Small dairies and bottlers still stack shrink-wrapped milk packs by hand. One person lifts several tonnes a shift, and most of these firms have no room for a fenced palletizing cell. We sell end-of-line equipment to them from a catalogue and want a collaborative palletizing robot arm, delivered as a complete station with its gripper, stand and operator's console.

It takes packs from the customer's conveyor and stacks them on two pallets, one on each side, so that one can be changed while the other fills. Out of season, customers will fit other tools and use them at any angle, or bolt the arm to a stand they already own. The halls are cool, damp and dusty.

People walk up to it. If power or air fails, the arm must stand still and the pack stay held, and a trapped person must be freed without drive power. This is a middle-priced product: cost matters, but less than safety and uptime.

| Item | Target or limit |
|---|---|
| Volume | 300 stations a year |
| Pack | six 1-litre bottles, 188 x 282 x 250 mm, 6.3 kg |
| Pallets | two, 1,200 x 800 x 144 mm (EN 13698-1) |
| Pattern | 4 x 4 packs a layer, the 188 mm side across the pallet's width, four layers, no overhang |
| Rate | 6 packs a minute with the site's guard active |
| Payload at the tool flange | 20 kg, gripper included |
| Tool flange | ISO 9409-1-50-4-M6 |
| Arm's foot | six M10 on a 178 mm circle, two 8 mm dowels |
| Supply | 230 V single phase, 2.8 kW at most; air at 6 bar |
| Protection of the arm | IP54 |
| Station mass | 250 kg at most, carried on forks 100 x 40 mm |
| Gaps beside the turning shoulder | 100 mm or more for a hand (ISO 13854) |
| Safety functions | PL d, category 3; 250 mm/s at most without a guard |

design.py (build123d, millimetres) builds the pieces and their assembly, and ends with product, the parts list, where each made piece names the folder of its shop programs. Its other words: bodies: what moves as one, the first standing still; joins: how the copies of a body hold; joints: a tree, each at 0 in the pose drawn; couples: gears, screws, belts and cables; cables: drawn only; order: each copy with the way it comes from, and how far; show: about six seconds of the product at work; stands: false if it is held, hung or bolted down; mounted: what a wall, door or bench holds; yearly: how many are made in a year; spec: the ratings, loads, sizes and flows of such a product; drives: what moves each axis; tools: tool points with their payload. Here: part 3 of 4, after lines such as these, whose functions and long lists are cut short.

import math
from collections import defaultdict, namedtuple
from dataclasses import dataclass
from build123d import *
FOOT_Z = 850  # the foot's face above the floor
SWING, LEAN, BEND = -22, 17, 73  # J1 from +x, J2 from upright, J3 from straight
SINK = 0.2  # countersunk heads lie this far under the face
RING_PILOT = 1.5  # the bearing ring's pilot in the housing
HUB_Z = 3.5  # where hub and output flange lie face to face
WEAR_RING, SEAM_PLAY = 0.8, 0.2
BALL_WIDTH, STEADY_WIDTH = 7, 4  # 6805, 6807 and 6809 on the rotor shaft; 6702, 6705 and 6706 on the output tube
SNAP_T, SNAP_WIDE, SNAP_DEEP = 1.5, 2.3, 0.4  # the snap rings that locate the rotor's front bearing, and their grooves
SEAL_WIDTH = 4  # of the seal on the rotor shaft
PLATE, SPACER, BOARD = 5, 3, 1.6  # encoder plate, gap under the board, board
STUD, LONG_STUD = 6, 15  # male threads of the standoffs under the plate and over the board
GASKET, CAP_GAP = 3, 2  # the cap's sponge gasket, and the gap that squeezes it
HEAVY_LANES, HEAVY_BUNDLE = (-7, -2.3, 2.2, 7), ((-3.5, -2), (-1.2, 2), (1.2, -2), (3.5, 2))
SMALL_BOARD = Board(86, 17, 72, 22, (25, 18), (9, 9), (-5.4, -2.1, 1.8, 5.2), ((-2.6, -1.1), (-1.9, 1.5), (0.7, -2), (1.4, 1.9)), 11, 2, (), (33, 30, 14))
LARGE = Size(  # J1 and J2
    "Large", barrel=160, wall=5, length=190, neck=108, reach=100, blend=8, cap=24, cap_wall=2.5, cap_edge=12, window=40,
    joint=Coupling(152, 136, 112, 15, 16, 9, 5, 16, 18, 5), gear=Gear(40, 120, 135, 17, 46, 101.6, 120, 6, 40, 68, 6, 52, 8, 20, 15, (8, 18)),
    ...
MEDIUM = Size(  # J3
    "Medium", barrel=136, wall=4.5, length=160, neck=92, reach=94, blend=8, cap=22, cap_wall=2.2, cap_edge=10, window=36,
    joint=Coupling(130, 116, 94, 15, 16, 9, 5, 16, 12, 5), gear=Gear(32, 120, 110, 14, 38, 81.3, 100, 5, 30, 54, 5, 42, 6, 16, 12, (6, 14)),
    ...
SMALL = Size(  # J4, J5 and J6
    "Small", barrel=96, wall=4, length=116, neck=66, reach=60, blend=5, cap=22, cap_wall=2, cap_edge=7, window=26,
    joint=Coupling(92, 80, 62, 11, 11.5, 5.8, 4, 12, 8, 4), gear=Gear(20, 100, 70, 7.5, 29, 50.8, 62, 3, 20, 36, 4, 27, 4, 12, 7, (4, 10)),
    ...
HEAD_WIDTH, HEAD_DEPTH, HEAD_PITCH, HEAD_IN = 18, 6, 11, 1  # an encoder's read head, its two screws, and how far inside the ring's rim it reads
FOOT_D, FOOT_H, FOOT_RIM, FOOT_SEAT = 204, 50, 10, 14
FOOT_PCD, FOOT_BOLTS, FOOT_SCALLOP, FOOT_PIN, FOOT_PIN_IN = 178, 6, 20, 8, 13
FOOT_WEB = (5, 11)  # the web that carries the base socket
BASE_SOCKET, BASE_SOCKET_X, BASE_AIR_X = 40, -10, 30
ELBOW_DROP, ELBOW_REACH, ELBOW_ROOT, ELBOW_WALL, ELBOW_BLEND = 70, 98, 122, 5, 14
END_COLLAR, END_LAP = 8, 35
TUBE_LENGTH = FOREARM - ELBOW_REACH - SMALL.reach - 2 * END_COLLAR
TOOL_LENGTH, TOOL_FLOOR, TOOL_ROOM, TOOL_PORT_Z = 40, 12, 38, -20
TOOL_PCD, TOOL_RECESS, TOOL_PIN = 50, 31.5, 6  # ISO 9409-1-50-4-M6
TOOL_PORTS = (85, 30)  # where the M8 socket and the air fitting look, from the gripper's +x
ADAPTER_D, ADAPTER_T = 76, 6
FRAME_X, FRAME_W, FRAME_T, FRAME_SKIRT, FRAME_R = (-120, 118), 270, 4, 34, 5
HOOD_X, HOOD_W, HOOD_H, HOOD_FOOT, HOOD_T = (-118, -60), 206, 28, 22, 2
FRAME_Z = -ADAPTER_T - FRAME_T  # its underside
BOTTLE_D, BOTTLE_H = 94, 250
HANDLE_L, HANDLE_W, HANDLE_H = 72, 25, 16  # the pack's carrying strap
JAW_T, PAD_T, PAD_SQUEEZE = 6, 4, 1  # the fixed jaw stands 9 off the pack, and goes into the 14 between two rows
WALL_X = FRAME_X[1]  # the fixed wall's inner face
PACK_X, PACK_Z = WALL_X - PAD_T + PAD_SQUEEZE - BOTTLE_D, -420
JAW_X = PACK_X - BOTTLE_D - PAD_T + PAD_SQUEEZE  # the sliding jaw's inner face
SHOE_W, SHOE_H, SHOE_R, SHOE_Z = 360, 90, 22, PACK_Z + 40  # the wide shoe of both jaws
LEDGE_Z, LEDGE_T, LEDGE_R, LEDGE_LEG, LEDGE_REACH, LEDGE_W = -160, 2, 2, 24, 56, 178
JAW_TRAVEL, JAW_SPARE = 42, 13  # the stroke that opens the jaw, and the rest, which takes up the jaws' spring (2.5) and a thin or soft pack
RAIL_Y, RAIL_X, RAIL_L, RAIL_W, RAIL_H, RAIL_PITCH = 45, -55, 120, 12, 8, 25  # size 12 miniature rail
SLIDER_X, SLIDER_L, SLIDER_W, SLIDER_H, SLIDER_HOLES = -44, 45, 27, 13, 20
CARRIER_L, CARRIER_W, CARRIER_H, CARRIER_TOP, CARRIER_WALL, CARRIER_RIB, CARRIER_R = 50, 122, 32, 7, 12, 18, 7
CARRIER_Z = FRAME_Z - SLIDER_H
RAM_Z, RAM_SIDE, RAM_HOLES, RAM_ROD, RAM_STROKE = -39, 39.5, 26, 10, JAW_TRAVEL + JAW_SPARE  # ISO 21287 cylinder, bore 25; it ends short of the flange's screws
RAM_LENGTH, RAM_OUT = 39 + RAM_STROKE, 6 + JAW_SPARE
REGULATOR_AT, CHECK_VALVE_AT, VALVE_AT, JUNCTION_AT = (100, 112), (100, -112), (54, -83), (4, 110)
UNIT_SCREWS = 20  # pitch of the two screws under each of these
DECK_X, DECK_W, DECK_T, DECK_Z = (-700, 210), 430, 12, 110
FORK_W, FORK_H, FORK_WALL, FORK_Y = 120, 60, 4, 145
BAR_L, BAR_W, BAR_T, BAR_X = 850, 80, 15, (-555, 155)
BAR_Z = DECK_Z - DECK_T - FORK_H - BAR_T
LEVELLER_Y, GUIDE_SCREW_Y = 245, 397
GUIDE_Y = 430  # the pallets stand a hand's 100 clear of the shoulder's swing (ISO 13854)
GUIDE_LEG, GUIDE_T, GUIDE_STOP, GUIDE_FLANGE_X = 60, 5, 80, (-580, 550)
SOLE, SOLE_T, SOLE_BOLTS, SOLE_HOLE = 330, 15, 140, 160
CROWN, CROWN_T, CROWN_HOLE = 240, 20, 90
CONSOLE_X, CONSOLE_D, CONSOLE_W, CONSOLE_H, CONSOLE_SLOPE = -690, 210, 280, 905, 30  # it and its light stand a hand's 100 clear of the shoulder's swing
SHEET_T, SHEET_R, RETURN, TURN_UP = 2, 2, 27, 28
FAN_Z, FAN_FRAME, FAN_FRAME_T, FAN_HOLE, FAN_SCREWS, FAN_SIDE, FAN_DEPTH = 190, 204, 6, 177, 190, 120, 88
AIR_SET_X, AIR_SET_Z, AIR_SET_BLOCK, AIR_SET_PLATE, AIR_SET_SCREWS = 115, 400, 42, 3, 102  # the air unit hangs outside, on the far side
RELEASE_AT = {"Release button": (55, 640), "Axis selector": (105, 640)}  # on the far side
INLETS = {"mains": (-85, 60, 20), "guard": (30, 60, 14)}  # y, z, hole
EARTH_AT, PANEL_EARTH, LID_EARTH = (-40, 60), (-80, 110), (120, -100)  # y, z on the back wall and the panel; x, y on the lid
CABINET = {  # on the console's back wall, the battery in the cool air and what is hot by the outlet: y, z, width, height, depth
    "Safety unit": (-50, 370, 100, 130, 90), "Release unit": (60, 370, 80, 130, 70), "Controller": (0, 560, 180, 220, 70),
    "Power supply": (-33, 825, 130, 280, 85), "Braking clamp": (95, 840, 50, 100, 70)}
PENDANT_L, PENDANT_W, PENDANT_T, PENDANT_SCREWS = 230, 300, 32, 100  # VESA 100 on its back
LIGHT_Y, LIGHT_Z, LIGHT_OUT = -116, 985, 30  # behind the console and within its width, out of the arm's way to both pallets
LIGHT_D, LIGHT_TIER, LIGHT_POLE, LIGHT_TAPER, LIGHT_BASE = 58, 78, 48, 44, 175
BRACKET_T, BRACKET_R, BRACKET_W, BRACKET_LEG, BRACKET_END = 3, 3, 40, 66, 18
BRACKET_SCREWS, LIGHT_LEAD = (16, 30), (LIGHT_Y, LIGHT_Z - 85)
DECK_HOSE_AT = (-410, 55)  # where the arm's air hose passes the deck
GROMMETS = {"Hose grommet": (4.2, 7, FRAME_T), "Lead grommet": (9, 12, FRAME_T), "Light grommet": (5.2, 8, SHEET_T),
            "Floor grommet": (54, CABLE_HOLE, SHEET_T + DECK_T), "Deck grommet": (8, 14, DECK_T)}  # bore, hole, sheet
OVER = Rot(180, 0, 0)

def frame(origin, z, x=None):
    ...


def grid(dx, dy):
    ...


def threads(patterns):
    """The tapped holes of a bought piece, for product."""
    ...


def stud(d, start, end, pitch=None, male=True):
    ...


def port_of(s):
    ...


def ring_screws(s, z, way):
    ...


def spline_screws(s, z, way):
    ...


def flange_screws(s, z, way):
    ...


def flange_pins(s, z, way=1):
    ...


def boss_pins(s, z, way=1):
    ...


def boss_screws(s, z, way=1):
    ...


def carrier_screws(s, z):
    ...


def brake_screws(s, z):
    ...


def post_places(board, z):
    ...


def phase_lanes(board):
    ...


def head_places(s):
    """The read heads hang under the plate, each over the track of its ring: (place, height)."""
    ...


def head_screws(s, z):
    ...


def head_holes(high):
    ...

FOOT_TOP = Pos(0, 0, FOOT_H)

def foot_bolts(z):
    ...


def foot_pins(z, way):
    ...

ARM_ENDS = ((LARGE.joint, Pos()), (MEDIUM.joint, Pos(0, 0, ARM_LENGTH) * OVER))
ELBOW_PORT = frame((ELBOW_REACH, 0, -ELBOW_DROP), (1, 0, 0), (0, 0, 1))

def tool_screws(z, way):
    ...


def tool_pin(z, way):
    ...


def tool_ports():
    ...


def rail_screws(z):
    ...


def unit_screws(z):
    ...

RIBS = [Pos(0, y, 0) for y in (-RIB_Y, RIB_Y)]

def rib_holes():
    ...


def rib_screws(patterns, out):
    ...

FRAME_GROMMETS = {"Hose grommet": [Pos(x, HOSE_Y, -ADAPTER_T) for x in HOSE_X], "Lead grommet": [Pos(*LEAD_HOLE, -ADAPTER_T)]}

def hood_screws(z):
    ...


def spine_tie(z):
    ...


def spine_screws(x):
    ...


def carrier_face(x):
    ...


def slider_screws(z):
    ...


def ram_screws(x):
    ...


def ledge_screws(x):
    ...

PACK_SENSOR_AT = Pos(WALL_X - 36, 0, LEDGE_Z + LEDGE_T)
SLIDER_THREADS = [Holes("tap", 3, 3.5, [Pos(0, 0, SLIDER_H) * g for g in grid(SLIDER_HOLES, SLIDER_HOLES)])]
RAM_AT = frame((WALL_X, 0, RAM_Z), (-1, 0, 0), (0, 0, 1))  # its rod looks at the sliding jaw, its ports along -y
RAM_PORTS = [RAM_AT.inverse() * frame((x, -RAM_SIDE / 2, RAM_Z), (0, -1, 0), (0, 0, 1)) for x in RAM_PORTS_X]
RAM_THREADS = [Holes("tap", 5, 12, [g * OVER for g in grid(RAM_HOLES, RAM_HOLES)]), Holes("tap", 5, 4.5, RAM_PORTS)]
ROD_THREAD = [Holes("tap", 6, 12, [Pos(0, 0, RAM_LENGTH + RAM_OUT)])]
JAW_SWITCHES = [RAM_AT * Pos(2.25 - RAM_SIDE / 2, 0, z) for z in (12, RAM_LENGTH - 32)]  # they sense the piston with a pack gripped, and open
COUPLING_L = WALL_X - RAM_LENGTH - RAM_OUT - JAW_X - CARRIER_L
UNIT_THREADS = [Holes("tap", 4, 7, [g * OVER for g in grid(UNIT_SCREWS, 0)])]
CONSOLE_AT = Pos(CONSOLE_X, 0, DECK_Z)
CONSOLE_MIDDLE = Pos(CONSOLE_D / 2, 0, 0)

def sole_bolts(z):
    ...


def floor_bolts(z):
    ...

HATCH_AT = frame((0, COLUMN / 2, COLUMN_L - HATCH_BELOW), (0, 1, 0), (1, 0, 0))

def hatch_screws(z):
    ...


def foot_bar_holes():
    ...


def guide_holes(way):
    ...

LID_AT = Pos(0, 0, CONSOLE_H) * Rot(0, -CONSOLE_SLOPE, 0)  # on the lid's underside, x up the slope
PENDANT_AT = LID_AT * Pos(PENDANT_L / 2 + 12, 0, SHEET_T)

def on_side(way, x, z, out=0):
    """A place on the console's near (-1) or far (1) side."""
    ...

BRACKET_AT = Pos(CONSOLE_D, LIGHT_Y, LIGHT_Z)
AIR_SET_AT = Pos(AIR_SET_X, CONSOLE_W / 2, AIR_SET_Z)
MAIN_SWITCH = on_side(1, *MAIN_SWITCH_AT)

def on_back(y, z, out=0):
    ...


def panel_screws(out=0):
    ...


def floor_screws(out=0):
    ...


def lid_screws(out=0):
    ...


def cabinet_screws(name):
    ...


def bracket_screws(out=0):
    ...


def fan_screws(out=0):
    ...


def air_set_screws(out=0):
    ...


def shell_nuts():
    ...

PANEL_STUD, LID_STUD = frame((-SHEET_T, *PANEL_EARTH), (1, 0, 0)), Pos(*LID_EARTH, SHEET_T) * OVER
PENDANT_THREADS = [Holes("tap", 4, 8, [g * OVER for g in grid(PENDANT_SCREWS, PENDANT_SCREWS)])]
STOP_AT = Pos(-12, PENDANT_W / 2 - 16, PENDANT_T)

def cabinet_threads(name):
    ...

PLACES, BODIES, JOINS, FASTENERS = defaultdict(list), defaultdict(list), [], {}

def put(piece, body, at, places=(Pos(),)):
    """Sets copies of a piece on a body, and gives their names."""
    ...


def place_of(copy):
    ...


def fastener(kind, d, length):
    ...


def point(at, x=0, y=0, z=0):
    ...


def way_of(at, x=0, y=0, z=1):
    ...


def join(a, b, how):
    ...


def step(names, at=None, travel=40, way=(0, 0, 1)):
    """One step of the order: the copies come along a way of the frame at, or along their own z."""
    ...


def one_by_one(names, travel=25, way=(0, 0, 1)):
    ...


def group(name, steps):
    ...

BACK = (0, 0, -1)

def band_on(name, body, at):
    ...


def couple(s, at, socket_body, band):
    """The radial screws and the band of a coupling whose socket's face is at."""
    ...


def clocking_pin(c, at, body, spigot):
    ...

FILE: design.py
# All screws of the arm and the gripper are set with medium threadlocker, which also seals the through holes.
# The cap screws of gear and output flange are class 12.9, on degreased faces: M3 at 2, M4 at 4.5, M5 at 9, M6 at 15 and M8 at 37 N m.
def module(joint, s, case, out, case_body, out_body):
    """One joint, built on the bench. case and out are the frames of its housing and of its output."""
    n, g, rotor_body = s.name, s.gear, f"{joint} rotor"
    fixed = lambda piece, *places: put(piece, case_body, case, places or (Pos(),))
    driven = lambda piece, *places: put(piece, out_body, out, places or (Pos(),))
    spinning = lambda piece, *places: put(piece, rotor_body, case, places or (Pos(),))
    rear = lambda names, travel=40: step(names, case, travel)
    front = lambda names, travel=40: step(names, case, travel, BACK)
    z = lambda height: Pos(0, 0, height)

    shaft, magnets = spinning(f"{n} rotor shaft"), spinning(f"{n} rotor", z(s.stack_z))
    nose, nose_seal = spinning(f"{n} seal carrier"), spinning(f"{n} tube seal", z(s.shaft_start) * OVER)
    sleeve, seal = fixed(f"{n} motor sleeve"), fixed(f"{n} shaft seal", z(s.seal_z + SEAL_WIDTH) * OVER)
    stator = fixed(f"{n} stator", z(s.stack_z)) + fixed(f"{n} winding", z(s.stack_z) * OVER, z(s.stack_z + s.motor.stack))
    balls = [fixed(f"{n} ball bearing outer", z(h)) + spinning(f"{n} ball bearing inner", z(h)) for h in (s.ball_z, s.carrier_z)]
    bore_ring, shaft_ring = fixed(f"{n} bore snap ring", z(s.ball_z - SNAP_T)), spinning(f"{n} shaft snap ring", z(s.ball_z - SNAP_T))
    spring, carrier = fixed(f"{n} wave spring", z(s.carrier_z + BALL_WIDTH)), fixed(f"{n} rear carrier")
    brake = spinning(f"{n} brake hub", z(s.brake_z)) + spinning(f"{n} brake disc", z(s.brake_z)) + fixed(f"{n} brake", z(s.brake_z))
    track, cam = spinning(f"{n} motor encoder ring", z(s.track_z)), spinning(f"{n} wave generator")
    clip = spinning(f"{n} circlip", z(s.cam_z - s.seat[2]) * Rot(0, 0, 90))
    motor = [group(f"{joint} shaft", [{"put": shaft}, rear(magnets, 90)]), group(f"{joint} seal", [{"put": nose}, front(nose_seal, 10)]),
             {"put": sleeve}, front(balls[0], 30), front(bore_ring, 20), rear(stator, 60), rear([f"@{joint} shaft"], 100), front(shaft_ring, 45), front(seal, 30),
             rear(balls[1], 50), rear(spring, 45), rear(carrier, 50),
             rear(fixed(fastener("Cap screw", *s.carrier[1:3]), *carrier_screws(s, s.brake_z))), rear(brake, 35),
             rear(fixed(fastener("Cap screw", *s.brake[2:4]), *brake_screws(s, s.brake_z + s.brake[1]))), rear(track, 10), front(cam, 25), front(clip, 10),
             front([f"@{joint} seal"], 10)]

    hub, tube, cup = driven(f"{n} output hub"), driven(f"{n} output tube"), driven(f"{n} flexspline")
    roller = fixed(f"{n} crossed roller outer", z(RING_PILOT)) + driven(f"{n} crossed roller inner", z(RING_PILOT))
    floor, dowel = s.hub[0] + g.boss_t, "Hardened dowel {}x{}".format(*g.pin)
    pins = driven(dowel, *flange_pins(s, HUB_Z - g.pin[1] / 2)), driven(dowel, *boss_pins(s, floor - SINK - g.pin[1]))
    output = [{"put": hub}, front(pins[0], 20), rear(pins[1], 25), front(roller, 25), rear(cup, 15), rear(driven(f"{n} clamp ring", z(floor)), 50),
              rear(driven(fastener("Cap screw", g.boss_screw, g.boss_long), *boss_screws(s, floor + s.clamp)), 60), rear(tube, 70)]

    housing, spline, ring = fixed(f"{n} housing"), fixed(f"{n} circular spline"), fixed(f"{n} bearing ring")
    lip, flange = fixed(f"{n} output seal", z(-s.ring[0])), driven(f"{n} output flange")
    outer_track, plate = driven(f"{n} output encoder ring", z(s.outer_track_z)), fixed(f"{n} encoder plate", z(s.plate_z))
    heads = [fixed(f"{n} {kind} read head", place)[0] for kind, (place, _) in zip(("motor", "output"), head_places(s))]
    steady = fixed(f"{n} tube bearing outer", z(s.steady_z)) + driven(f"{n} tube bearing inner", z(s.steady_z))
    pad = fixed(f"{'Small' if s is SMALL else 'Large'} thermal pad", Pos(0, s.board.pad[0], s.plate_z + PLATE))
    board = fixed(f"{n} drive board", z(s.board_z))
    steps = [group(f"{joint} motor", motor), group(f"{joint} output", output),
             group(f"{joint} plate", [{"put": plate}, front(heads, 15), rear(fixed(fastener("Sunk screw", 3, 8), *head_screws(s, s.plate_z + PLATE - SINK)), 15)]),
             {"put": housing}, rear([f"@{joint} motor"], 160), front(spline, 75),
             front(fixed(fastener("Cap screw", g.screw, g.long), *spline_screws(s, s.land_z - g.width, -1)), 95), front([f"@{joint} output"], 185),
             front(ring, 15), front(fixed(fastener("Sunk screw", *s.ring[2:4]), *ring_screws(s, SINK - s.ring[0], -1))), front(lip, 12), front(flange, 20),
             front(driven(fastener("Cap screw", *s.flange[2:4]), *flange_screws(s, -s.flange[0], -1)), 45),
             front(driven(f"{n} wear ring", z(SEAM_PLAY / 2 - s.gap)), 25), clocking_pin(s.joint, out * z(-s.gap), out_body, flange),
             rear(outer_track), rear(steady), rear(fixed(f"Standoff M3x{s.posts[0]}", *post_places(s.board, s.brake_z)), 65), rear([f"@{joint} plate"]), rear(pad),
             rear(fixed("Board spacer", *post_places(s.board, s.plate_z + PLATE))), rear(board),
             rear(fixed(f"Board standoff M3x{s.posts[1]}", *post_places(s.board, s.board_z + BOARD)))]
    close = [rear(fixed(f"{n} cap gasket", z(s.length + (CAP_GAP - GASKET) / 2))), rear(fixed(f"{n} cap", z(s.length + CAP_GAP))),
             rear(fixed("Sealing screw", *post_places(s.board, s.post_top + s.cap_wall)))]
    # The front bearing locates the shaft both ways, between shoulders and snap rings; the rear one slides, pushed by the wave spring.
    for a, b, how in ((magnets, shaft, "glue"), (stator[:1], sleeve, "glue"), (pad, plate, "glue"), (clip + shaft_ring, shaft, "snap"), (bore_ring, sleeve, "snap"),
                      (tube + pins[0] + pins[1], hub, "press"), (outer_track + steady[1:], tube, "press"), (seal, sleeve, "press"), (lip, ring, "press"),
                      ([balls[0][1], balls[1][1], brake[0], *track, *nose], shaft, "press"), (nose_seal, nose, "press")):
        join(a, b, how)
    return {"size": s, "case": case, "out": out, "case body": case_body, "out body": out_body, "housing": housing[0], "bench": group(joint, steps), "close": close,
            "motor": [stator[0], magnets[0]], "gear": [cam[0], cup[0]]}


def next_case(socket, s):
    """The frame of a housing whose side port is the socket given."""
    return socket * port_of(s).inverse()


FOOT_AT = Pos(0, 0, FOOT_Z)
OUT_1 = FOOT_AT * FOOT_TOP * Pos(0, 0, LARGE.gap)
CASE_1 = OUT_1 * Rot(0, 0, 90 + SWING)
OUT_2 = CASE_1 * port_of(LARGE) * Pos(0, 0, LARGE.gap)
CASE_2 = OUT_2 * Rot(0, 0, LEAN)
ARM_AT = CASE_2 * port_of(LARGE)
CASE_3 = next_case(ARM_AT * ARM_ENDS[1][1], MEDIUM)
OUT_3 = CASE_3 * Rot(0, 0, 180 + BEND)
ELBOW_AT = OUT_3 * Pos(0, 0, -MEDIUM.gap)
FOREARM_AT = ELBOW_AT * ELBOW_PORT
WRIST_END_AT = FOREARM_AT * Pos(0, 0, TUBE_LENGTH + 2 * END_COLLAR) * Rot(0, 180, 0)
CASE_4 = next_case(WRIST_END_AT, SMALL)
OUT_4 = CASE_4
CASE_5 = next_case(OUT_4 * Pos(0, 0, -SMALL.gap), SMALL)
OUT_5 = CASE_5 * Rot(0, 0, 90)
CASE_6 = next_case(OUT_5 * Pos(0, 0, -SMALL.gap), SMALL)
OUT_6 = CASE_6 * Rot(0, 0, 180 - SWING)
TOOL_AT = OUT_6 * Pos(0, 0, -SMALL.gap)
GRIPPER_AT = TOOL_AT * Pos(0, 0, -TOOL_LENGTH)
X, Y, Z = (1, 0, 0), (0, 1, 0), (0, 0, 1)
MINUS_X, MINUS_Y = (-1, 0, 0), (0, -1, 0)
WORLD = Pos()


def station():
    fixed = lambda piece, *places: put(piece, "station", WORLD, places or (WORLD,))
    inside = lambda piece, *places: put(piece, "station", CONSOLE_AT, places or (WORLD,))
    down = lambda names, travel=40: step(names, WORLD, travel)
    deck, bars = fixed("Base deck", Pos(0, 0, DECK_Z - DECK_T)), fixed("Foot bar", *[Pos(x, 0, BAR_Z) for x in BAR_X])
    forks = fixed("Fork tube", *[frame((DECK_X[0] + 10, y, BAR_Z + BAR_T + FORK_H / 2), X, Y) for y in (-FORK_Y, FORK_Y)])
    sole, column = fixed("Sole plate", Pos(0, 0, DECK_Z)), fixed("Pedestal column", Pos(0, 0, DECK_Z + SOLE_T))
    back, crown = fixed("Column back", place_of(column[0])), fixed("Crown plate", Pos(0, 0, FOOT_Z - CROWN_T))
    for a, b in ((forks, deck), (forks, bars[:1]), (forks, bars[1:]), (sole + crown + back, column), (sole + crown, back)):  # MIG welds
        join(a, b, "weld")
    feet = [Pos(x, way * LEVELLER_Y) * Rot(0, 0, 180 * (x < 0)) for x in BAR_X for way in (-1, 1)]
    levellers = fixed("Levelling foot", *feet)
    guides = {way: Pos(0, -way * GUIDE_Y, BAR_Z + BAR_T) for way in (1, -1)}
    bolts, eyes = ([at * p for way, at in guides.items() for p in guide_holes(way)[k].places] for k in (0, 1))
    sensors, hatch = fixed("Pallet sensor", *eyes), place_of(column[0]) * HATCH_AT
    base = [group("base", [{"put": bars}, down(forks), down(deck), step(levellers, WORLD, 60, BACK), down(fixed("Lock nut M16", *[p * Pos(0, 0, BAR_Z + BAR_T) for p in feet]))]),
            group("pedestal", [{"put": sole}, down(column), step(back, WORLD, 20, Y), down(crown)]), {"put": ["@base"]}, down(["@pedestal"]),
            down(fixed(fastener("Cap screw", 10, 25), *sole_bolts(DECK_Z + SOLE_T))),
            step(fixed("Hatch cover", hatch)), step(fixed(fastener("Button screw", 5, 8), *[hatch * p for p in hatch_screws(SHEET_T)])),
            down(fixed("Pallet guide", guides[1]) + fixed("Far pallet guide", guides[-1])), down(fixed(fastener("Cap screw", 10, 20), *bolts)),
            *one_by_one(sensors, 45, BACK), *one_by_one(fixed("Sensor nut", *[p * Pos(0, 0, -GUIDE_T) * OVER for p in eyes]), 40)]

    def with_nuts(name, places):
        """A sheet with clinch nuts pressed in from behind."""
        sheet, nuts = inside(name), inside("Clinch nut", *[p * Pos(0, 0, -SHEET_T) * OVER for p in places])
        join(nuts, sheet, "press")
        return group(name.lower(), [{"put": sheet}, *one_by_one(nuts, 6)])

    def earthed(name, at, stud_at):
        """A cover with the stud and nut of its earth lead."""
        sheet, pin = inside(name, at), inside("Earth stud", at * stud_at)
        join(pin, sheet, "press")
        return [{"put": sheet}, step(pin, travel=15, way=BACK), step(inside("Stud nut", at * stud_at * Pos(0, 0, SHEET_T)), travel=15)]

    bush = inside("Floor grommet", CONSOLE_MIDDLE * Pos(0, 0, SHEET_T)) + fixed("Deck grommet", Pos(*DECK_HOSE_AT, DECK_Z))
    join(bush, deck, "snap")
    steps = [with_nuts("Console floor", floor_screws(-SHEET_T)), with_nuts("Console shell", shell_nuts()), down(["@console floor"]),
             down(inside(fastener("Cap screw", 8, 12), *floor_bolts(SHEET_T))), down(bush, 25), down(["@console shell"]),
             *one_by_one(inside(fastener("Button screw", 4, 8), *floor_screws()))]
    for name, (y, z, *_) in CABINET.items():
        steps += [{"put": inside(name, on_back(y, z, -SHEET_T)), "path": [[-20, 0, 0], [0, 0, CONSOLE_H + CONSOLE_W - z]]},
                  step(inside(fastener("Button screw", 4, 8), *cabinet_screws(name)))]
    steps += [step(inside("Filter fan", on_back(0, FAN_Z)), travel=FAN_DEPTH + 10), step(inside(fastener("Button screw", 4, 12), *fan_screws(FAN_FRAME_T))),
              step(inside("Air unit", AIR_SET_AT), WORLD, 30, Y), step(inside(fastener("Button screw", 4, 8), *air_set_screws(AIR_SET_PLATE)), travel=50)]
    for piece, nut, place in (("Mains gland", "Nut M20x1.5", on_back(*INLETS["mains"][:2])),
                              ("Guard socket", "Nut M14x1", on_back(*INLETS["guard"][:2])), (fastener("Cap screw", 5, 12), "Earth nut", on_back(*EARTH_AT)),
                              ("Main switch", "Nut M22x1.5", MAIN_SWITCH), *((name, "Nut M22x1.5", on_side(1, *at)) for name, at in RELEASE_AT.items())):
        steps += [step(inside(piece, place), travel=45), step(inside(nut, place * Pos(0, 0, -SHEET_T) * OVER), travel=15 + 25 * (nut == "Nut M22x1.5"))]
    grommet = inside("Light grommet", on_back(*LIGHT_LEAD))
    join(grommet, ["Console shell-1"], "snap")
    steps.append(step(grommet, travel=12))
    pole = BRACKET_AT * Pos(LIGHT_OUT, 0, 0)
    light = inside("Stack light pole", pole) + [inside(f"Stack light {colour}", pole * Pos(0, 0, LIGHT_BASE + k * LIGHT_TIER))[0] for k, colour in enumerate(("green", "amber", "red"))]
    pendant = inside("Pendant", PENDANT_AT) + inside("Pendant screen", PENDANT_AT * Pos(0, 0, PENDANT_T - 2.5)) + inside("Stop button", PENDANT_AT * STOP_AT)
    steps += [group("lid", [*earthed("Console lid", LID_AT, LID_STUD), step(pendant),
                            step(inside(fastener("Button screw", 4, 8), *[PENDANT_AT * g * Pos(0, 0, -SHEET_T) * OVER for g in grid(PENDANT_SCREWS, PENDANT_SCREWS)]))]),
              down(["@lid"], 60), *one_by_one(inside(fastener("Button screw", 4, 8), *lid_screws(SHEET_T))),
              step(inside("Light bracket", BRACKET_AT), WORLD, 30, X), step(inside(fastener("Button screw", 4, 8), *bracket_screws(BRACKET_T))),
              down(light), step(inside("Nut M20x1.5", pole * Pos(0, 0, -BRACKET_T) * OVER), travel=20),
              group("panel", earthed("Console panel", WORLD, PANEL_STUD)), step(["@panel"], WORLD, 30, MINUS_X), step(inside(fastener("Button screw", 4, 8), *panel_screws(SHEET_T)))]
    return base + steps, levellers


def arm():
    joints = {"J1": module("J1", LARGE, CASE_1, OUT_1, "shoulder", "station"), "J2": module("J2", LARGE, CASE_2, OUT_2, "upper arm", "shoulder"),
              "J3": module("J3", MEDIUM, CASE_3, OUT_3, "upper arm", "forearm"), "J4": module("J4", SMALL, CASE_4, OUT_4, "forearm", "wrist 1"),
              "J5": module("J5", SMALL, CASE_5, OUT_5, "wrist 1", "wrist 2"), "J6": module("J6", SMALL, CASE_6, OUT_6, "wrist 2", "tool")}
    foot, pins = put("Foot", "station", FOOT_AT), put(fastener("Dowel", FOOT_PIN, 20), "station", FOOT_AT, foot_pins(-FOOT_PIN_IN, 1))
    join(pins, ["Crown plate-1"], "press")
    socket = Pos(BASE_SOCKET_X, 0, FOOT_WEB[0]) * OVER
    steps = [group("foot", [{"put": foot}, step(put("Air fitting", "station", FOOT_AT * Pos(BASE_AIR_X, 0, FOOT_WEB[0]) * OVER)),
                            step(put("Base socket", "station", FOOT_AT * socket)), step(put("Base socket nut", "station", FOOT_AT * Pos(BASE_SOCKET_X, 0, FOOT_WEB[1])), travel=50)]),
             step(pins, travel=25), step(["@foot"], WORLD), step(put(fastener("Cap screw", 10, 30), "station", FOOT_AT, foot_bolts(FOOT_SEAT)), travel=70)]

    def mount(names, socket_at, s, body, band, onto=False):
        """Slides a spigot into its socket, or with onto a socket over its spigot, and screws the two together."""
        steps.extend([step(names, socket_at, 40, BACK if onto else Z), *couple(s, socket_at, body, band)])

    upper = put("Upper arm", "upper arm", ARM_AT)
    elbow, tube = put("Elbow", "forearm", ELBOW_AT), put("Forearm tube", "forearm", FOREARM_AT * Pos(0, 0, END_COLLAR))
    ends = put("Forearm root", "forearm", FOREARM_AT) + put("Forearm end", "forearm", WRIST_END_AT)
    join(ends, tube, "glue")  # epoxy, set in a jig that keeps both pins in line
    join(ends[:1], elbow, "glue")
    flange, ports = put("Tool flange", "tool", TOOL_AT), tool_ports()
    steps += [j["bench"] for j in joints.values()] + [
        group("upper arm", [{"put": upper}, *(clocking_pin(c, ARM_AT * at, "upper arm", upper) for c, at in ARM_ENDS)]),
        group("forearm", [{"put": tube}, *one_by_one(ends, 50, BACK), *(clocking_pin(SMALL.joint, place_of(end), "forearm", [end]) for end in ends),
                          step(elbow, FOREARM_AT, 40, BACK), band_on("Small black band", "forearm", FOREARM_AT)])]
    mount(["@J1"], FOOT_AT * FOOT_TOP, LARGE, "station", "base band")
    mount(["@J2"], CASE_1 * port_of(LARGE), LARGE, "shoulder", "seam band")
    mount(["@upper arm"], ARM_AT, LARGE, "upper arm", "black band")
    mount(["@J3"], CASE_3 * port_of(MEDIUM), MEDIUM, "upper arm", "black band", True)
    mount(["@forearm"], ELBOW_AT, MEDIUM, "forearm", "seam band", True)
    mount(["@J4"], WRIST_END_AT, SMALL, "forearm", "black band", True)
    mount(["@J5"], CASE_5 * port_of(SMALL), SMALL, "wrist 1", "seam band", True)
    mount(["@J6"], CASE_6 * port_of(SMALL), SMALL, "wrist 2", "seam band", True)
    mount(flange, TOOL_AT, SMALL, "tool", "seam band", True)
    steps += one_by_one(put("Tool socket", "tool", TOOL_AT * ports[0]) + put("Air fitting", "tool", TOOL_AT * ports[1]))
    return steps + [s for j in joints.values() for s in j["close"]], joints

def gripper():
    fixed = lambda piece, *places: put(piece, "tool", GRIPPER_AT, places or (WORLD,))
    sliding = lambda piece, *places: put(piece, "jaw", GRIPPER_AT, places or (WORLD,))
    along = lambda names, way, travel=30: step(names, GRIPPER_AT, travel, way)
    pin, top = fixed(fastener("Dowel", TOOL_PIN, 16), *tool_pin(FRAME_Z, 1)), -ADAPTER_T
    adapter = fixed("Tool adapter")
    join(pin, adapter, "press")
    rails = [Pos(0, y, FRAME_Z) * OVER for y in (-RAIL_Y, RAIL_Y)]
    guides = [fixed("Guide rail", p * Pos(RAIL_X, 0, 0)) + sliding("Guide carriage", p * Pos(SLIDER_X, 0, 0)) for p in rails]
    units = [fixed(name, Pos(*at, top))[0] for name, at in (("Regulator", REGULATOR_AT), ("Check valve", CHECK_VALVE_AT), ("Solenoid valve", VALVE_AT), ("Junction box", JUNCTION_AT))]
    screws = fixed(fastener("Cap screw", 3, 8), *rail_screws(FRAME_Z - RAIL_H + 4.5))
    covered = screws[2:4] + screws[7:9]  # these lie under the carriages while the jaw is shut
    grommets = [copy for name, places in FRAME_GROMMETS.items() for copy in fixed(name, *places)]
    join(grommets, ["Gripper frame-1"], "snap")
    tray = [{"put": fixed("Gripper frame")}, along(grommets, Z, 12), *(along(g, BACK) for g in guides), along([name for name in screws if name not in covered], BACK),
            along(covered, BACK) | {"aside": {g[1]: way_of(GRIPPER_AT, -JAW_TRAVEL, 0, 0) for g in guides}},
            along(fixed("Jaw rib", *RIBS), BACK), along(fixed(fastener("Sunk screw", 4, 12), *rib_screws(rib_holes()[:2], FRAME_T - SINK)), Z),
            along(units, Z), along(fixed(fastener("Button screw", 4, 10), *unit_screws(FRAME_Z)), BACK),
            along(fixed("Gripper hood"), Z), along(fixed(fastener("Button screw", 4, 8), *hood_screws(top + HOOD_T)), Z)]
    ram = fixed("Cylinder body", RAM_AT) + sliding("Cylinder rod", RAM_AT) + fixed("Jaw switch", *JAW_SWITCHES)
    cylinder = [{"put": ram}, step(sliding("Floating coupling", RAM_AT * Pos(0, 0, RAM_LENGTH + RAM_OUT))), step(fixed("Hose fitting", *[RAM_AT * p for p in RAM_PORTS]), travel=12)]

    def jaw(name, setter, face, way):
        """A jaw with its pad; way looks from its face to the pack."""
        plate, pad = setter(name), setter("Jaw pad", frame((face, 0, SHOE_Z + SHOE_H / 2), way, Y))
        join(pad, plate, "glue")
        return [{"put": plate}, step(pad)]

    left, right = jaw("Sliding jaw", sliding, JAW_X, X), jaw("Fixed jaw", fixed, WALL_X, MINUS_X)
    left += [along(sliding("Jaw carrier"), X), step(sliding(fastener("Cap screw", 5, 12), *carrier_face(JAW_X - JAW_T))), along(sliding("Jaw spine"), X),
             step(sliding(fastener("Cap screw", 5, 45), *spine_tie(CARRIER_Z)), travel=50), step(sliding(fastener("Sunk screw", 4, 16), *spine_screws(JAW_X - JAW_T + SINK)))]
    right += [along(fixed("Pack ledge"), MINUS_X), step(fixed(fastener("Button screw", 4, 8), *ledge_screws(WALL_X - LEDGE_T))),
              step(fixed("Pack sensor", PACK_SENSOR_AT * Rot(0, 0, 90))),
              step(fixed(fastener("Button screw", 4, 8), *[PACK_SENSOR_AT * g * Pos(0, 0, -LEDGE_T) * OVER for g in grid(0, UNIT_SCREWS)]))]
    pack = [fixed(name, Pos(PACK_X, 0, PACK_Z))[0] for name in ("Milk pack", "Pack sleeves", "Pack caps")]
    bench = [group("gripper frame", tray), group("cylinder", cylinder), group("sliding jaw", left), group("fixed jaw", right), {"put": ["@gripper frame"]},
             along(["@sliding jaw"], BACK, 40), along(sliding(fastener("Cap screw", 3, 10), *slider_screws(CARRIER_Z - CARRIER_TOP)), BACK, 45),
             along(["@cylinder"], X, 120), along(["@fixed jaw"], X, 60), step(fixed(fastener("Sunk screw", 4, 16), *rib_screws(rib_holes()[2:], JAW_T - SINK))),
             step(fixed(fastener("Cap screw", 5, 14), *ram_screws(WALL_X + JAW_T)))]
    # The gripper is built and tried on the bench. It goes on and comes off whole: a straight key reaches its four screws from between the jaws.
    return [group("gripper", bench), group("adapter", [{"put": adapter}, along(pin, Z)]), along(["@adapter"], BACK), along(["@gripper"], BACK),
            along(fixed(fastener("Cap screw", 6, 20), *tool_screws(FRAME_Z, -1)), BACK, 80),
            {"put": pack, "path": [way_of(GRIPPER_AT, -JAW_TRAVEL / 2, 0, 0), way_of(GRIPPER_AT, 0, 0, -BOTTLE_H - HANDLE_H)],
             "aside": dict.fromkeys(BODIES["jaw"], way_of(GRIPPER_AT, -JAW_TRAVEL, 0, 0))}]


BODIES["station"] = []
STATION_STEPS, LEVELLERS = station()
ARM_STEPS, JOINTS = arm()
GRIPPER_STEPS = gripper()


# ================================================================ product
WHITE, ALUMINIUM = "#f1f1ef paint", "aluminium"


def made(name, material, finish, folder=None, **more):
    return {name: {"folder": folder or name.lower().replace(" ", "_"), "material": material, "finish": finish, **more}}


def bought(name, unit, material, finish, grams, **more):
    return {name: {"bought": unit, "material": material, "finish": finish, "grams": grams, **more}}


def joint_pieces(s, grams):
    n, g, m = s.name, s.gear, s.motor
    gear = f"strain wave reducer, hollow cup component set {g.size} with dowel holes in its boss, {g.ratio} to 1, {s.torque[0]} N m mean, {s.torque[1]} N m peak"
    motor = f"frameless torque motor {m.outer} x {m.stack}, bore {m.bore}, {m.torque} N m, 48 V {m.watts} W"
    roller = "crossed roller bearing {} x {} x {}".format(*s.roller)
    ball = f"sealed ball bearing {s.ball[0]}, {s.ball[1]} x {s.ball[2]} x {BALL_WIDTH}"
    brake = f"spring-applied hollow brake {s.brake[4]} N m, 48 V 8 W, {s.brake[0]} x {s.brake[1]}"
    steady = f"sealed ball bearing {s.steady[0]}, {s.steady[1]} x {s.steady[2]} x {STEADY_WIDTH}"
    encoders = [f"press-fit magnetic encoder ring and read head {d}, absolute {kind}" for d, kind in zip(s.tracks, ("18 bit", "20 bit, with a non-volatile turn counter"))]
    band, weight, (pin, length) = f"{n.lower()}_seam_band", iter(grams), g.pin
    pieces = {
        **made(f"{n} housing", "aluminium A356", WHITE), **made(f"{n} bearing ring", "aluminium 6061-T6", "#e4e4e4 anodised aluminium"),
        **made(f"{n} output flange", "aluminium 7075-T6", "#77787a anodised aluminium"), **made(f"{n} output hub", "alloy steel 42CrMo4", "blackened steel"),
        **made(f"{n} clamp ring", "steel C45", "blackened steel"), **made(f"{n} output tube", "alloy steel 42CrMo4", "ground steel"),
        **made(f"{n} rotor shaft", "alloy steel 42CrMo4", "bright steel"), **made(f"{n} motor sleeve", "aluminium 6061-T6", ALUMINIUM),
        **made(f"{n} rear carrier", "aluminium 6061-T6", ALUMINIUM), **made(f"{n} encoder plate", "aluminium 6061-T6", ALUMINIUM), **made(f"{n} drive board", "FR4", "green"),
        **made(f"{n} seal carrier", "steel C45", "blackened steel"), **made(f"{n} cap", "PC-ABS", "#dedfe0 plastic"), **made(f"{n} wear ring", "PTFE", "white plastic"),
        **made(f"{n} seam band", "rubber EPDM", "#d4d4d4 rubber", band), **made(f"{n} black band", "rubber EPDM", "black rubber", band),
        **bought(f"{n} circular spline", gear, "ductile iron", "grey steel", next(weight)), **bought(f"{n} flexspline", gear, "alloy steel", "bright steel", next(weight)),
        **bought(f"{n} wave generator", gear, "bearing steel", "bright steel", next(weight)),
        **bought(f"{n} stator", motor, "electrical steel", "grey steel", next(weight)), **bought(f"{n} winding", motor, "copper", "copper", next(weight)),
        **bought(f"{n} rotor", motor, "steel with magnets", "nickel", next(weight)),
        **bought(f"{n} crossed roller outer", roller, "bearing steel", "ground steel", next(weight)), **bought(f"{n} crossed roller inner", roller, "bearing steel", "ground steel", next(weight)),
        **bought(f"{n} ball bearing outer", ball, "bearing steel", "ground steel", next(weight)), **bought(f"{n} ball bearing inner", ball, "bearing steel", "ground steel", next(weight)),
        **bought(f"{n} brake", brake, "steel", "zinc steel", next(weight)), **bought(f"{n} brake disc", brake, "aluminium with linings", "black linings", next(weight)),
        **bought(f"{n} brake hub", brake, "steel", "blackened steel", next(weight)),
        **bought(f"{n} motor encoder ring", encoders[0], "stainless steel", "black magnetic rim on steel", next(weight)),
        **bought(f"{n} output encoder ring", encoders[1], "stainless steel", "black magnetic rim on steel", next(weight)),
        **bought(f"{n} output seal", "rotary shaft seal {} x {} x {}, nbr".format(*s.lip_seal), "rubber NBR", "black rubber", next(weight)),
        **bought(f"{n} shaft seal", f"rotary shaft seal {s.ball[1]} x {s.seal} x {SEAL_WIDTH}, fkm", "rubber FKM", "brown rubber", next(weight)),
        **bought(f"{n} tube seal", "rotary shaft seal {} x {} x {}, nbr".format(s.tube[0], *s.tube_seal), "rubber NBR", "black rubber", round(s.tube[0] ** 2 / 280, 1)),
        **bought(f"Hardened dowel {pin}x{length}", f"hardened dowel pin {pin} m6 x {length}, steel, ISO 8734", "bearing steel", "ground steel", round(pin ** 2 * length / 162, 1)),
        **bought(f"{n} tube bearing outer", steady, "bearing steel", "ground steel", next(weight)), **bought(f"{n} tube bearing inner", steady, "bearing steel", "ground steel", next(weight)),
        **bought(f"{n} wave spring", f"wave spring washer for bearing {s.ball[0]}, free height 3.5, 60 N", "spring steel", "bright steel", round(s.ball[2] / 45, 1), flexible=True),
        **bought(f"{n} circlip", f"shaft circlip DIN 471 {s.seat[0]} x {s.seat[2]}", "spring steel", "blackened spring steel", s.seat[0] / 8, flexible=True),
        **bought(f"{n} shaft snap ring", f"snap ring without lugs for a shaft of {s.ball[1]}, {SNAP_T} thick", "spring steel", "blackened spring steel", round(s.ball[1] / 12, 1), flexible=True),
        **bought(f"{n} bore snap ring", f"snap ring without lugs for a bore of {s.ball[2]}, {SNAP_T} thick", "spring steel", "blackened spring steel", round(s.ball[2] / 12, 1), flexible=True),
        **bought(f"{n} cap gasket", f"endless seal ring of closed-cell silicone sponge, bore {s.rim:g}, {GASKET} high", "foam", "dark grey rubber", round(s.barrel / 100, 1)),
        **standoff(f"Standoff M3x{s.posts[0]}", s.posts[0], STUD), **standoff(f"Board standoff M3x{s.posts[1]}", s.posts[1], LONG_STUD)}
    for kind, unit, (_, high) in zip(("motor", "output"), encoders, head_places(s)):
        pieces |= bought(f"{n} {kind} read head", unit, "PA6-GF30", "black plastic", 3, threads=threads(head_holes(high)))
    return pieces


def standoff(name, length, male):
    return bought(name, f"brass board pillar M3, {length} long, with a stud of {male}", "brass", "brass", round(0.2 * length + 0.5, 1),
                  threads=[stud(3, (0, 0, 0), (0, 0, -male)), stud(3, (0, 0, length), (0, 0, length - STUD - 1), male=False)])


def thin_nut(name, d, pitch, high, grams):
    return bought(name, f"lock nut M{d} x {pitch}, {high} high", "brass", "nickel", grams, threads=[stud(d, (0, 0, 0), (0, 0, high), pitch, False)])


def male(d, length, pitch=None):
    return [stud(d, (0, 0, 0), (0, 0, -length), pitch)]


STEEL, PLATE_FINISH = "mild steel S235", "#a9abb0 anodised aluminium"
RAIL_UNIT, RAM_UNIT = f"profile rail and carriage miniature 12, long, {RAIL_L} long, 3.7 kN", f"short air cylinder ISO 21287, bore 25, stroke {RAM_STROKE}, with two 24 V PNP slot switches"
LIGHT_UNIT, PENDANT_UNIT = "stack light 58, three tiers, LED 24 V 6 W", "teach pendant with 12 inch touch screen and two-channel emergency stop, 24 V 15 W"
PACK_UNIT = "shrink-wrapped pack of six 1 litre milk bottles"
PIECES = {
    **joint_pieces(LARGE, (720, 240, 560, 790, 210, 510, 500, 330, 24, 16, 640, 30, 48, 60, 27, 16, 9, 4.5, 3)),
    **joint_pieces(MEDIUM, (410, 135, 300, 355, 135, 233, 95, 65, 17, 11, 430, 22, 34, 45, 27, 10, 6, 4, 2.5)),
    **joint_pieces(SMALL, (95, 52, 70, 107, 41, 82, 58, 40, 13, 9, 135, 7, 19, 22, 14, 5, 4, 2, 1.3)),
    **made("Large base band", "rubber EPDM", "#8c8c8e rubber", "large_seam_band"),
    **bought("Large thermal pad", "thermal gap pad 3.5 mm, 6 W/mK, self-adhesive, 48 x 22", "silicone", "#7fa6c9 rubber", 11),
    **bought("Small thermal pad", "thermal gap pad 3.5 mm, 6 W/mK, self-adhesive, 30 x 14", "silicone", "#7fa6c9 rubber", 4.5),
    **bought("Board spacer", "spacer sleeve 3.2 x 6 x 3", "aluminium", ALUMINIUM, 0.2),
    **bought("Sealing screw", "self-sealing socket screw M3 x 8, with an O-ring in the underside of its head", "stainless steel", "stainless steel", 0.8, threads=male(3, 8)),
    **made("Foot", "aluminium 6061-T6", WHITE), **made("Upper arm", "aluminium A356", WHITE), **made("Elbow", "aluminium A356", WHITE),
    **made("Forearm tube", "aluminium 6061-T6", WHITE), **made("Forearm root", "aluminium 6061-T6", WHITE), **made("Forearm end", "aluminium 6061-T6", WHITE),
    **made("Tool flange", "aluminium 6061-T6", "#e4e4e4 anodised aluminium"),
    **bought("Base socket", "hybrid circular socket M40, 48 V 70 A with eight signal pins, panel mount, with its plug", "brass", "nickel", 380, threads=male(BASE_SOCKET, 12, 1.5)),
    **thin_nut("Base socket nut", BASE_SOCKET, 1.5, 4, 20),
    **bought("Tool socket", "circular connector M8 A, 4 pins, panel thread M10 x 1, 30 V 3 A, with its plug", "brass", "nickel", 9, threads=male(10, 9, 1)),
    **bought("Air fitting", "push-in pneumatic bulkhead fitting M10 x 1, 4 mm tube, 10 bar", "brass", "nickel", 9, threads=male(10, 9, 1)),

    **made("Tool adapter", "aluminium 6061-T6", "#e4e4e4 anodised aluminium"), **made("Gripper frame", "aluminium 5052-H32", "#d2d3d6 anodised aluminium"),
    **made("Gripper hood", "aluminium 5052-H32", "#d2d3d6 anodised aluminium"), **made("Jaw rib", "aluminium 6061-T6", PLATE_FINISH), **made("Jaw carrier", "aluminium 6061-T6", PLATE_FINISH),
    **made("Sliding jaw", "aluminium 6061-T6", PLATE_FINISH), **made("Fixed jaw", "aluminium 6061-T6", PLATE_FINISH),
    **made("Jaw spine", "aluminium 6061-T6", PLATE_FINISH), **made("Jaw pad", "foam", "#2b2d33 rubber"), **made("Pack ledge", "aluminium 5052-H32", "#d2d3d6 anodised aluminium"),
    **bought("Guide rail", RAIL_UNIT, "bearing steel", "ground steel", 78), **bought("Guide carriage", RAIL_UNIT, "bearing steel", "ground steel", 54, threads=threads(SLIDER_THREADS)),
    **bought("Cylinder body", RAM_UNIT, "aluminium", ALUMINIUM, 250, threads=threads(RAM_THREADS)),
    **bought("Cylinder rod", RAM_UNIT, "stainless steel", "stainless steel", 60, threads=threads(ROD_THREAD)),
    **bought("Floating coupling", "floating rod coupling M6", "steel", "zinc steel", 28, threads=[*male(6, 9), stud(6, (0, 0, COUPLING_L), (0, 0, COUPLING_L + 10))]),
    **bought("Hose fitting", "straight push-in fitting with throttle, M5 to 4 mm hose", "brass", "nickel", 4, threads=male(5, 4)),
    **bought("Jaw switch", RAM_UNIT, "PA6", "black plastic", 1),
    **bought("Regulator", "miniature air pressure regulator 0.5 to 3.5 bar with locking knob, 4 mm push-in, set to 3 bar", "PA6-GF30", "#d8d8d8 plastic", 55, threads=threads(UNIT_THREADS)),
    **bought("Check valve", "air check valve with pressure switch 24 V, 4 mm push-in", "PA6-GF30", "#d8d8d8 plastic", 55, threads=threads(UNIT_THREADS)),
    **bought("Solenoid valve", "pneumatic solenoid valve 5/2, bistable, with manual override, 4 mm push-in, 24 V DC 1 W", "aluminium", "#e8e8e8 plastic", 60, threads=threads(UNIT_THREADS)),
    **bought("Junction box", "sensor and valve junction box with CAN node and terminator, 24 V, four inputs, two outputs", "PA6", "#e8e8e8 plastic", 25, threads=threads(UNIT_THREADS)),
    **bought("Pack sensor", "diffuse photoelectric sensor, PNP 24 V", "ABS", "#d8d8d8 plastic", 10, threads=threads(UNIT_THREADS)),
    **{name: bought(name, f"rubber grommet, bore {bore:.0f}, for a hole of {hole} in {sheet} mm sheet", "rubber EPDM", "black rubber", round(hole * (sheet + 4) / 100, 1), flexible=True)[name]
       for name, (bore, hole, sheet) in GROMMETS.items()},
    **bought("Milk pack", PACK_UNIT, "HDPE", "white plastic", 6250, prop=True), **bought("Pack sleeves", PACK_UNIT, "PET", "#5f97d0 plastic", 15, prop=True),
    **bought("Pack caps", PACK_UNIT, "HDPE", "#8fb0d8 plastic", 25, prop=True),

    **made("Base deck", STEEL, "#3c3d40 paint"), **made("Fork tube", STEEL, "#3c3d40 paint"), **made("Foot bar", STEEL, "#3c3d40 paint", threads=threads(foot_bar_holes())),
    **made("Pallet guide", STEEL, "#3c3d40 paint", threads=threads(guide_holes(1))), **made("Far pallet guide", STEEL, "#3c3d40 paint", threads=threads(guide_holes(-1))),
    **made("Sole plate", STEEL, WHITE), **made("Pedestal column", STEEL, WHITE), **made("Column back", STEEL, WHITE), **made("Crown plate", STEEL, WHITE),
    **made("Console shell", "steel DC01", WHITE), **made("Console panel", "steel DC01", WHITE), **made("Console floor", "steel DC01", WHITE),
    **made("Console lid", "steel DC01", WHITE), **made("Hatch cover", "steel DC01", WHITE), **made("Light bracket", STEEL, WHITE),
    **bought("Levelling foot", "levelling foot M16 x 54 with anchor lug, 20 kN", "steel", "zinc steel", 480, threads=[stud(16, (0, 0, 12), (0, 0, 66))]),
    "Lock nut M16": {"bought": "ISO4035 M16"}, "Earth nut": {"bought": "ISO4032 M5"}, "Clinch nut": {"bought": "CLINCH M4"},
    "Earth stud": {"bought": "STUD M4x12"}, "Stud nut": {"bought": "ISO4032 M4"},
    **bought("Pallet sensor", "photoelectric sensor M18, PNP 24 V", "brass", "nickel", 45, threads=[stud(18, (0, 0, -0.5), (0, 0, -38), 1)]), **thin_nut("Sensor nut", 18, 1, 4, 7),
    **bought("Mains gland", "cable gland M20, with strain relief", "PA6", "grey plastic", 12, threads=male(20, 9, 1.5)), **thin_nut("Nut M20x1.5", 20, 1.5, 4, 7),
    **bought("Air unit", "air service unit: lockable shut-off and dump valve, filter regulator with gauge and drain, push-in 6 and 4 mm, 6 bar", "aluminium", "grey plastic", 420),
    **bought("Filter fan", f"enclosure filter fan {FAN_FRAME} x {FAN_FRAME}, cut-out {FAN_HOLE}, 105 m3/h free, 24 V 5.5 W, with finger guard", "ABS", "#d8d8d8 plastic", 800),
    **bought("Main switch", "two-pole main switch 230 V 20 A, lockable", "PA6", "#c0281e plastic", 110, threads=male(22, 38, 1.5)), **thin_nut("Nut M22x1.5", 22, 1.5, 4, 7),
    **bought("Release button", "guarded hold-to-run push button 22 mm, 2 NO, 24 V", "PA6", "#e0b91c plastic", 45, threads=male(22, 34, 1.5)),
    **bought("Axis selector", "rotary selector switch 22 mm, six positions, 24 V", "PA6", "black plastic", 50, threads=male(22, 34, 1.5)),
    **bought("Guard socket", "circular connector M12 A, 8 pins, panel thread M14 x 1, 30 V 2 A", "brass", "nickel", 18, threads=male(14, 9, 1)), **thin_nut("Nut M14x1", 14, 1, 4, 4),
    **{name: bought(name, unit, "steel", finish, grams, threads=threads(cabinet_threads(name)))[name] for name, unit, finish, grams in (
        ("Power supply", "enclosed power supply 230 V to 48 V 2500 W and 24 V 100 W, with fuse and fan", "zinc steel", 3900),
        ("Controller", "robot controller 24 V 40 W, CAN FD and 16 + 16 I/O", "dark grey paint", 1900),
        ("Safety unit", "two-channel safety controller PL d, with safe speed, position and force monitoring, a CAN port for each channel, stop and guard inputs, "
                        "two contactors 48 V 63 A, a breaker C 32 A and a safe output 48 V 2 A", "#e0b91c plastic", 1400),
        ("Braking clamp", "shunt regulator with braking resistor, clamps at 54 V, 60 A peak, 100 W mean", "zinc steel", 450),
        ("Release unit", "battery-backed brake release unit, 24 V 1 A and 48 V 0.5 A, two CAN ports, with changeover relays that cut the arm's lines off the console's", "dark grey paint", 900))},
    **bought("Stack light pole", LIGHT_UNIT, "ABS", "#e4e4e4 plastic", 160, threads=male(20, 12, 1.5)), **bought("Stack light green", LIGHT_UNIT, "PC", "#1c9a3c plastic", 70),
    **bought("Stack light amber", LIGHT_UNIT, "PC", "#a89a22 plastic", 70), **bought("Stack light red", LIGHT_UNIT, "PC", "#8a1a1c plastic", 70),
    **bought("Pendant", PENDANT_UNIT, "PC-ABS", "#333436 plastic", 1350, threads=threads(PENDANT_THREADS)), **bought("Pendant screen", PENDANT_UNIT, "glass", "#e6e8ea plastic", 160),
    **bought("Stop button", PENDANT_UNIT, "PC", "#8a1a1c plastic", 25), **FASTENERS}

# ---------------------------------------------------------------- cables and hoses
# Rails:
#   230 V, 12 A: mains cord, gland, two-pole main switch, fused power supply. The earth core goes to a stud of its own, from which leads
#     run to the supply, the panel and the lid.
#   48 V, 32 A mean and 52 A peak: power supply, the safety unit's breaker and two contactors, trunk cable, base socket (70 A), then a red and a
#     black core from board to board: 6 mm2 up to J3, and behind a 15 A fuse on J3's board 1.5 mm2 in the wrist. The braking clamp lies on the
#     arm's side of the contactors, and takes what the motors feed back whether these are open or shut.
#     Each board's bridge drives its motor by three leads, rated and peak: 30 and 44 A (J1, J2), 16 and 26 A (J3), 6 and 9 A (wrist).
#     The motors never give their full power together: the controller keeps their sum under the supply's 2.5 kW, and the wrist's under 12 A mean.
#   Safe line, 48 V, 1.2 A: the safety unit's safe output, the release unit's relay, then two cores of the bus cable from board to board. It alone feeds
#     the brakes (0.17 A each, switched by their boards) and the gate drivers' 12 V; no motor can feed it back.
#   24 V in the console, 3.4 A: power supply, controller, safety unit, release unit, filter fan, pendant, stack light and pallet sensors.
#   24 V of the arm, 0.5 A: from the release unit's relay along the bus cable (24 V pair, two CAN pairs and safe line), from board to board to the tool
#     socket. The boards thus stay awake through a stop. The junction box, the last node of the first CAN pair, drives the solenoid valve and reads
#     the pressure switch, both jaw switches and the pack sensor. The second pair ends in a resistor in the last plug on J6's board.
#   Stop button, and the site's scanner or light curtain at the guard socket: two channels each to the safety unit. It has the drives brake, and
#     after 0.5 s opens the contactors and the safe line: the bridges are dead and the brakes close, whatever the boards' programs do.
#   Speed, position and force reach the safety unit by two channels (category 3), each with its own processor, 3.3 V, encoder, current amplifiers and
#     CAN pair: the drive's controller reads the motor's encoder, the monitor the output's. Each checks the other, and either alone stops the bridge
#     and drops the brake. Without a guard the arm is kept to 250 mm/s.
#   Release button and axis selector: to the release unit. While the button is held, its relays switch the arm's 24 V, safe line and CAN pairs from the
#     console to itself, and the contactors are open. Its battery then feeds only the boards and the gripper (0.5 of its 1 A) and one brake with the gate
#     drivers (0.3 of its 0.5 A). The chosen joint's board opens its brake and shorts its motor, so that the joint can be pushed and can only sink slowly.
#   Air, 6 bar, none of it inside the console: air unit, fitting in the foot, one hose through all six joints, fitting in the tool flange, regulator,
#     check valve, solenoid valve, cylinder. If air or power fails, the check valve and the bistable valve keep the jaw shut; the valve's override opens it.
# Each lead ends in a keyed plug and is tied to a standoff beside it; plugs and ties are not drawn
RED, BLACK, GREY, BLUE, EARTH = "#b02820 rubber", "black rubber", "grey rubber", "#3f7fc4 plastic", "#6aa02a rubber"
PLUS, MINUS, AIR, BUS = range(4)  # the lanes of the harness
HEAVY, LIGHT = {PLUS: (4.5, RED), MINUS: (4.5, BLACK), BUS: (4, GREY)}, {PLUS: (2.5, RED), MINUS: (2.5, BLACK), BUS: (4, GREY)}
SPREAD, PLUG_Z, PLUG_IN = 1.5, 3.5, 8  # the lanes fan out toward the sockets; height of a socket's middle, depth of its plug
BUS_ASIDE = 1.25  # the eight-way bus socket stands this much further out
THIN_PLUG, THIN_BEND = 4, 12  # how far the bus plug stands out of its socket; radius to which bus cable and hose are bent
WAVES = 6  # the harness lies in loose waves in each output tube, which give it twice the length that a full turn takes up
CABLES = []


def cable(d, finish, *parts):
    CABLES.append({"d": d, "finish": finish, "through": [stop for part in parts for stop in part]})


def run(body, at, *stops):
    """Stops of a cable in the frame at, each a point and the way that the cable goes there."""
    return [[body, point(at, *p), way_of(at, *Vector(way).normalized())] for p, way in stops]


def backward(stops):
    return [[body, p, [-v for v in way]] for body, p, way in stops[::-1]]


def twisted(first, second, at, body, sway=0):
    """Joins two runs that lie along the z of the frame at, and winds the cable round that axis between them; sway: the height of its waves."""
    a, b = [(at.inverse() * Pos(*stop[1])).position for stop in (first[-1], second[0])]
    start, radii = math.degrees(math.atan2(a.Y, a.X)), (math.hypot(a.X, a.Y), math.hypot(b.X, b.Y))
    turn = (math.degrees(math.atan2(b.Y, b.X)) - start + 179) % 360 - 179
    stops = []
    for k in range(1, WAVES + 1):
        t = k / (WAVES + 1)
        r = radii[0] + t * (radii[1] - radii[0])
        stops += run(body, at * Pos(0, sway * (-1) ** k) * Rot(0, 0, start + t * turn), ((r, 0, a.Z + t * (b.Z - a.Z)), (0, r * math.radians(turn), b.Z - a.Z)))
    return first + stops + second


def fanned(board, lane):
    """Where a lane lies at the sockets."""
    return SPREAD * board.lanes[lane] + BUS_ASIDE * (lane == BUS)


def sockets(board):
    """Where the plugs meet a drive board: the middle of each socket's mouth, and the way that it looks."""
    (edge, hole), aside = board.mouths, board.notch / 2 + 5
    power, bus = SPREAD * (board.lanes[PLUS] + board.lanes[MINUS]) / 2, fanned(board, BUS)
    return {"port power": ((edge, power), X), "port bus": ((edge, bus), X), "tube power": ((power, -hole), Y), "tube bus": ((bus, -hole), Y),
            "motor": ((-edge, 0), MINUS_X), "motor encoder": ((-edge - 3, aside), Z), "output encoder": ((-edge - 3, -aside), Z), "brake": ((-edge + 6, -aside), Z)}


def via_port(j, lane):
    """From the mouth of the side port through the window and the notch, to the board's plug; the hose goes on over the board."""
    s, b = j["size"], j["size"].board
    (u, v), y, edge, level = b.bundle[lane], b.lanes[lane], b.mouths[0], s.board_z + BOARD + PLUG_Z
    plug, bend = (b.plugs[0], 3 * (LIGHT if s is SMALL else HEAVY)[lane][0]) if lane in (PLUS, MINUS) else (THIN_PLUG, THIN_BEND)
    mouth, rise = s.reach + s.gap - s.flange[0] + 3, edge + plug + bend
    stops = [((mouth, u, s.neck + v), MINUS_X), ((max(rise, s.sleeve[0] / 2 + 2), y, s.carrier_z + 3), (-0.15, 0, 1)), ((rise, fanned(b, lane), level - bend), Z)]
    return run(j["case body"], j["case"], *stops, *[((x, fanned(b, lane), level), MINUS_X) for x in (edge + plug, edge - PLUG_IN)] * (lane != AIR))


def via_tube(j, lane):
    """From the rear end of the output tube to the board's plug; the hose arches over toward the notch."""
    s, b = j["size"], j["size"].board
    x, top, plug = fanned(b, lane), s.board_z + BOARD, THIN_PLUG if lane == BUS else b.plugs[1]
    arch = [(((b.mouths[0] + THIN_PLUG + THIN_BEND) / 2, x + 1, top + b.arch), X)]
    end = arch if lane == AIR else [((x, y - b.mouths[1], top + PLUG_Z), MINUS_Y) for y in (plug, -PLUG_IN)]
    return run(j["case body"], j["case"], ((*b.bundle[lane], s.tube_end - 3), Z), *end)


def harness(lane):
    """The seven stretches of one lane, from the foot to the tool flange."""
    j1, j2, j3, j4, j5, j6 = JOINTS.values()
    (u, v), out = HEAVY_BUNDLE[lane], lambda j: backward(via_tube(j, lane))
    through = lambda first, second, j, body: twisted(first, second, j["case"], body, j["size"].tube_bore / 8)
    source = [((BASE_AIR_X, 0, FOOT_WEB[0] + 9), Z)] if lane == AIR else [((BASE_SOCKET_X + u, v, FOOT_WEB[0] + 12), Z)]
    foot = run("station", FOOT_AT, *source, ((u, v, FOOT_H - 4), Z))
    bend = run("forearm", ELBOW_AT, ((v, u, 0), BACK), ((v, u, 40 - ELBOW_DROP), BACK), ((40, u, v - ELBOW_DROP), X))
    toward = TOOL_AT * Rot(0, 0, TOOL_PORTS[lane == AIR])
    tool = run("tool", TOOL_AT, ((*SMALL_BOARD.bundle[lane], -2), BACK)) + run("tool", toward, ((18, 0, TOOL_PORT_Z), X), ((SMALL.joint.outer / 2 - 9, 0, TOOL_PORT_Z), X))
    return [through(foot, via_tube(j1, lane), j1, "station"), through(backward(via_port(j1, lane)), via_tube(j2, lane), j2, "shoulder"),
            twisted(backward(via_port(j2, lane)), via_port(j3, lane), ARM_AT, "upper arm"),
            twisted(through(out(j3), bend, j3, "forearm"), via_port(j4, lane), FOREARM_AT, "forearm"),
            through(out(j4), via_port(j5, lane), j4, "wrist 1"), through(out(j5), via_port(j6, lane), j5, "wrist 2"), through(out(j6), tool, j6, "tool")]


def joint_leads(j):
    """The leads of motor, brake and both encoders, which come up through the far notch."""
    s, b, here = j["size"], j["size"].board, lambda *stops: run(j["case body"], j["case"], *stops)
    top, plugs, thin = s.board_z + BOARD, sockets(b), 1.5
    edge, plug, bend, aside = -b.mouths[0], b.plugs[0], 3 * b.phase, b.notch / 2 - 2
    for y, colour in zip(phase_lanes(b), (RED, "#e0b91c rubber", BLUE)):
        cable(b.phase, colour, here(((-s.lead_way, y, s.carrier_z - 1), Z), ((-s.lead_way, y, s.brake_z + 2), Z), ((edge - plug - bend, y, top + PLUG_Z - bend), Z),
                                    ((edge - plug, y, top + PLUG_Z), X), ((edge + PLUG_IN, y, top + PLUG_Z), X)))

    def up_to(name, x, y):
        (px, py), _ = plugs[name]
        half = math.hypot(px - x, py - y) / 2
        return here(((x, y, s.plate_z), Z), ((x, y, top + PLUG_Z), Z), (((x + px) / 2, (y + py) / 2, top + PLUG_Z + half), (px - x, py - y, 0)), ((px, py, top + PLUG_Z), BACK))

    coil, rim = -math.sqrt(s.brake[0] ** 2 / 4 - aside ** 2), edge - 14
    cable(thin, BLACK, here(((coil, -aside, s.brake_z + s.brake[1] - 4), (-1, 0, 1))), up_to("brake", edge - 7, -aside))
    for name, (place, _), way in zip(("motor encoder", "output encoder"), head_places(s), (1, -1)):
        y, z = place.position.Y, s.plate_z - 3
        cable(thin, GREY, here(((-HEAD_WIDTH / 2, y, z), MINUS_X), ((rim + 12, way * (aside + 6), z - 2), (-1, -way * 0.6, 0))), up_to(name, rim, way * aside))


def terminal(name, y=0):
    """A place on the terminal row of a unit in the console."""
    unit_y, z, _, _, depth = CABINET[name]
    return CONSOLE_D - SHEET_T - depth - 10, unit_y + y, z
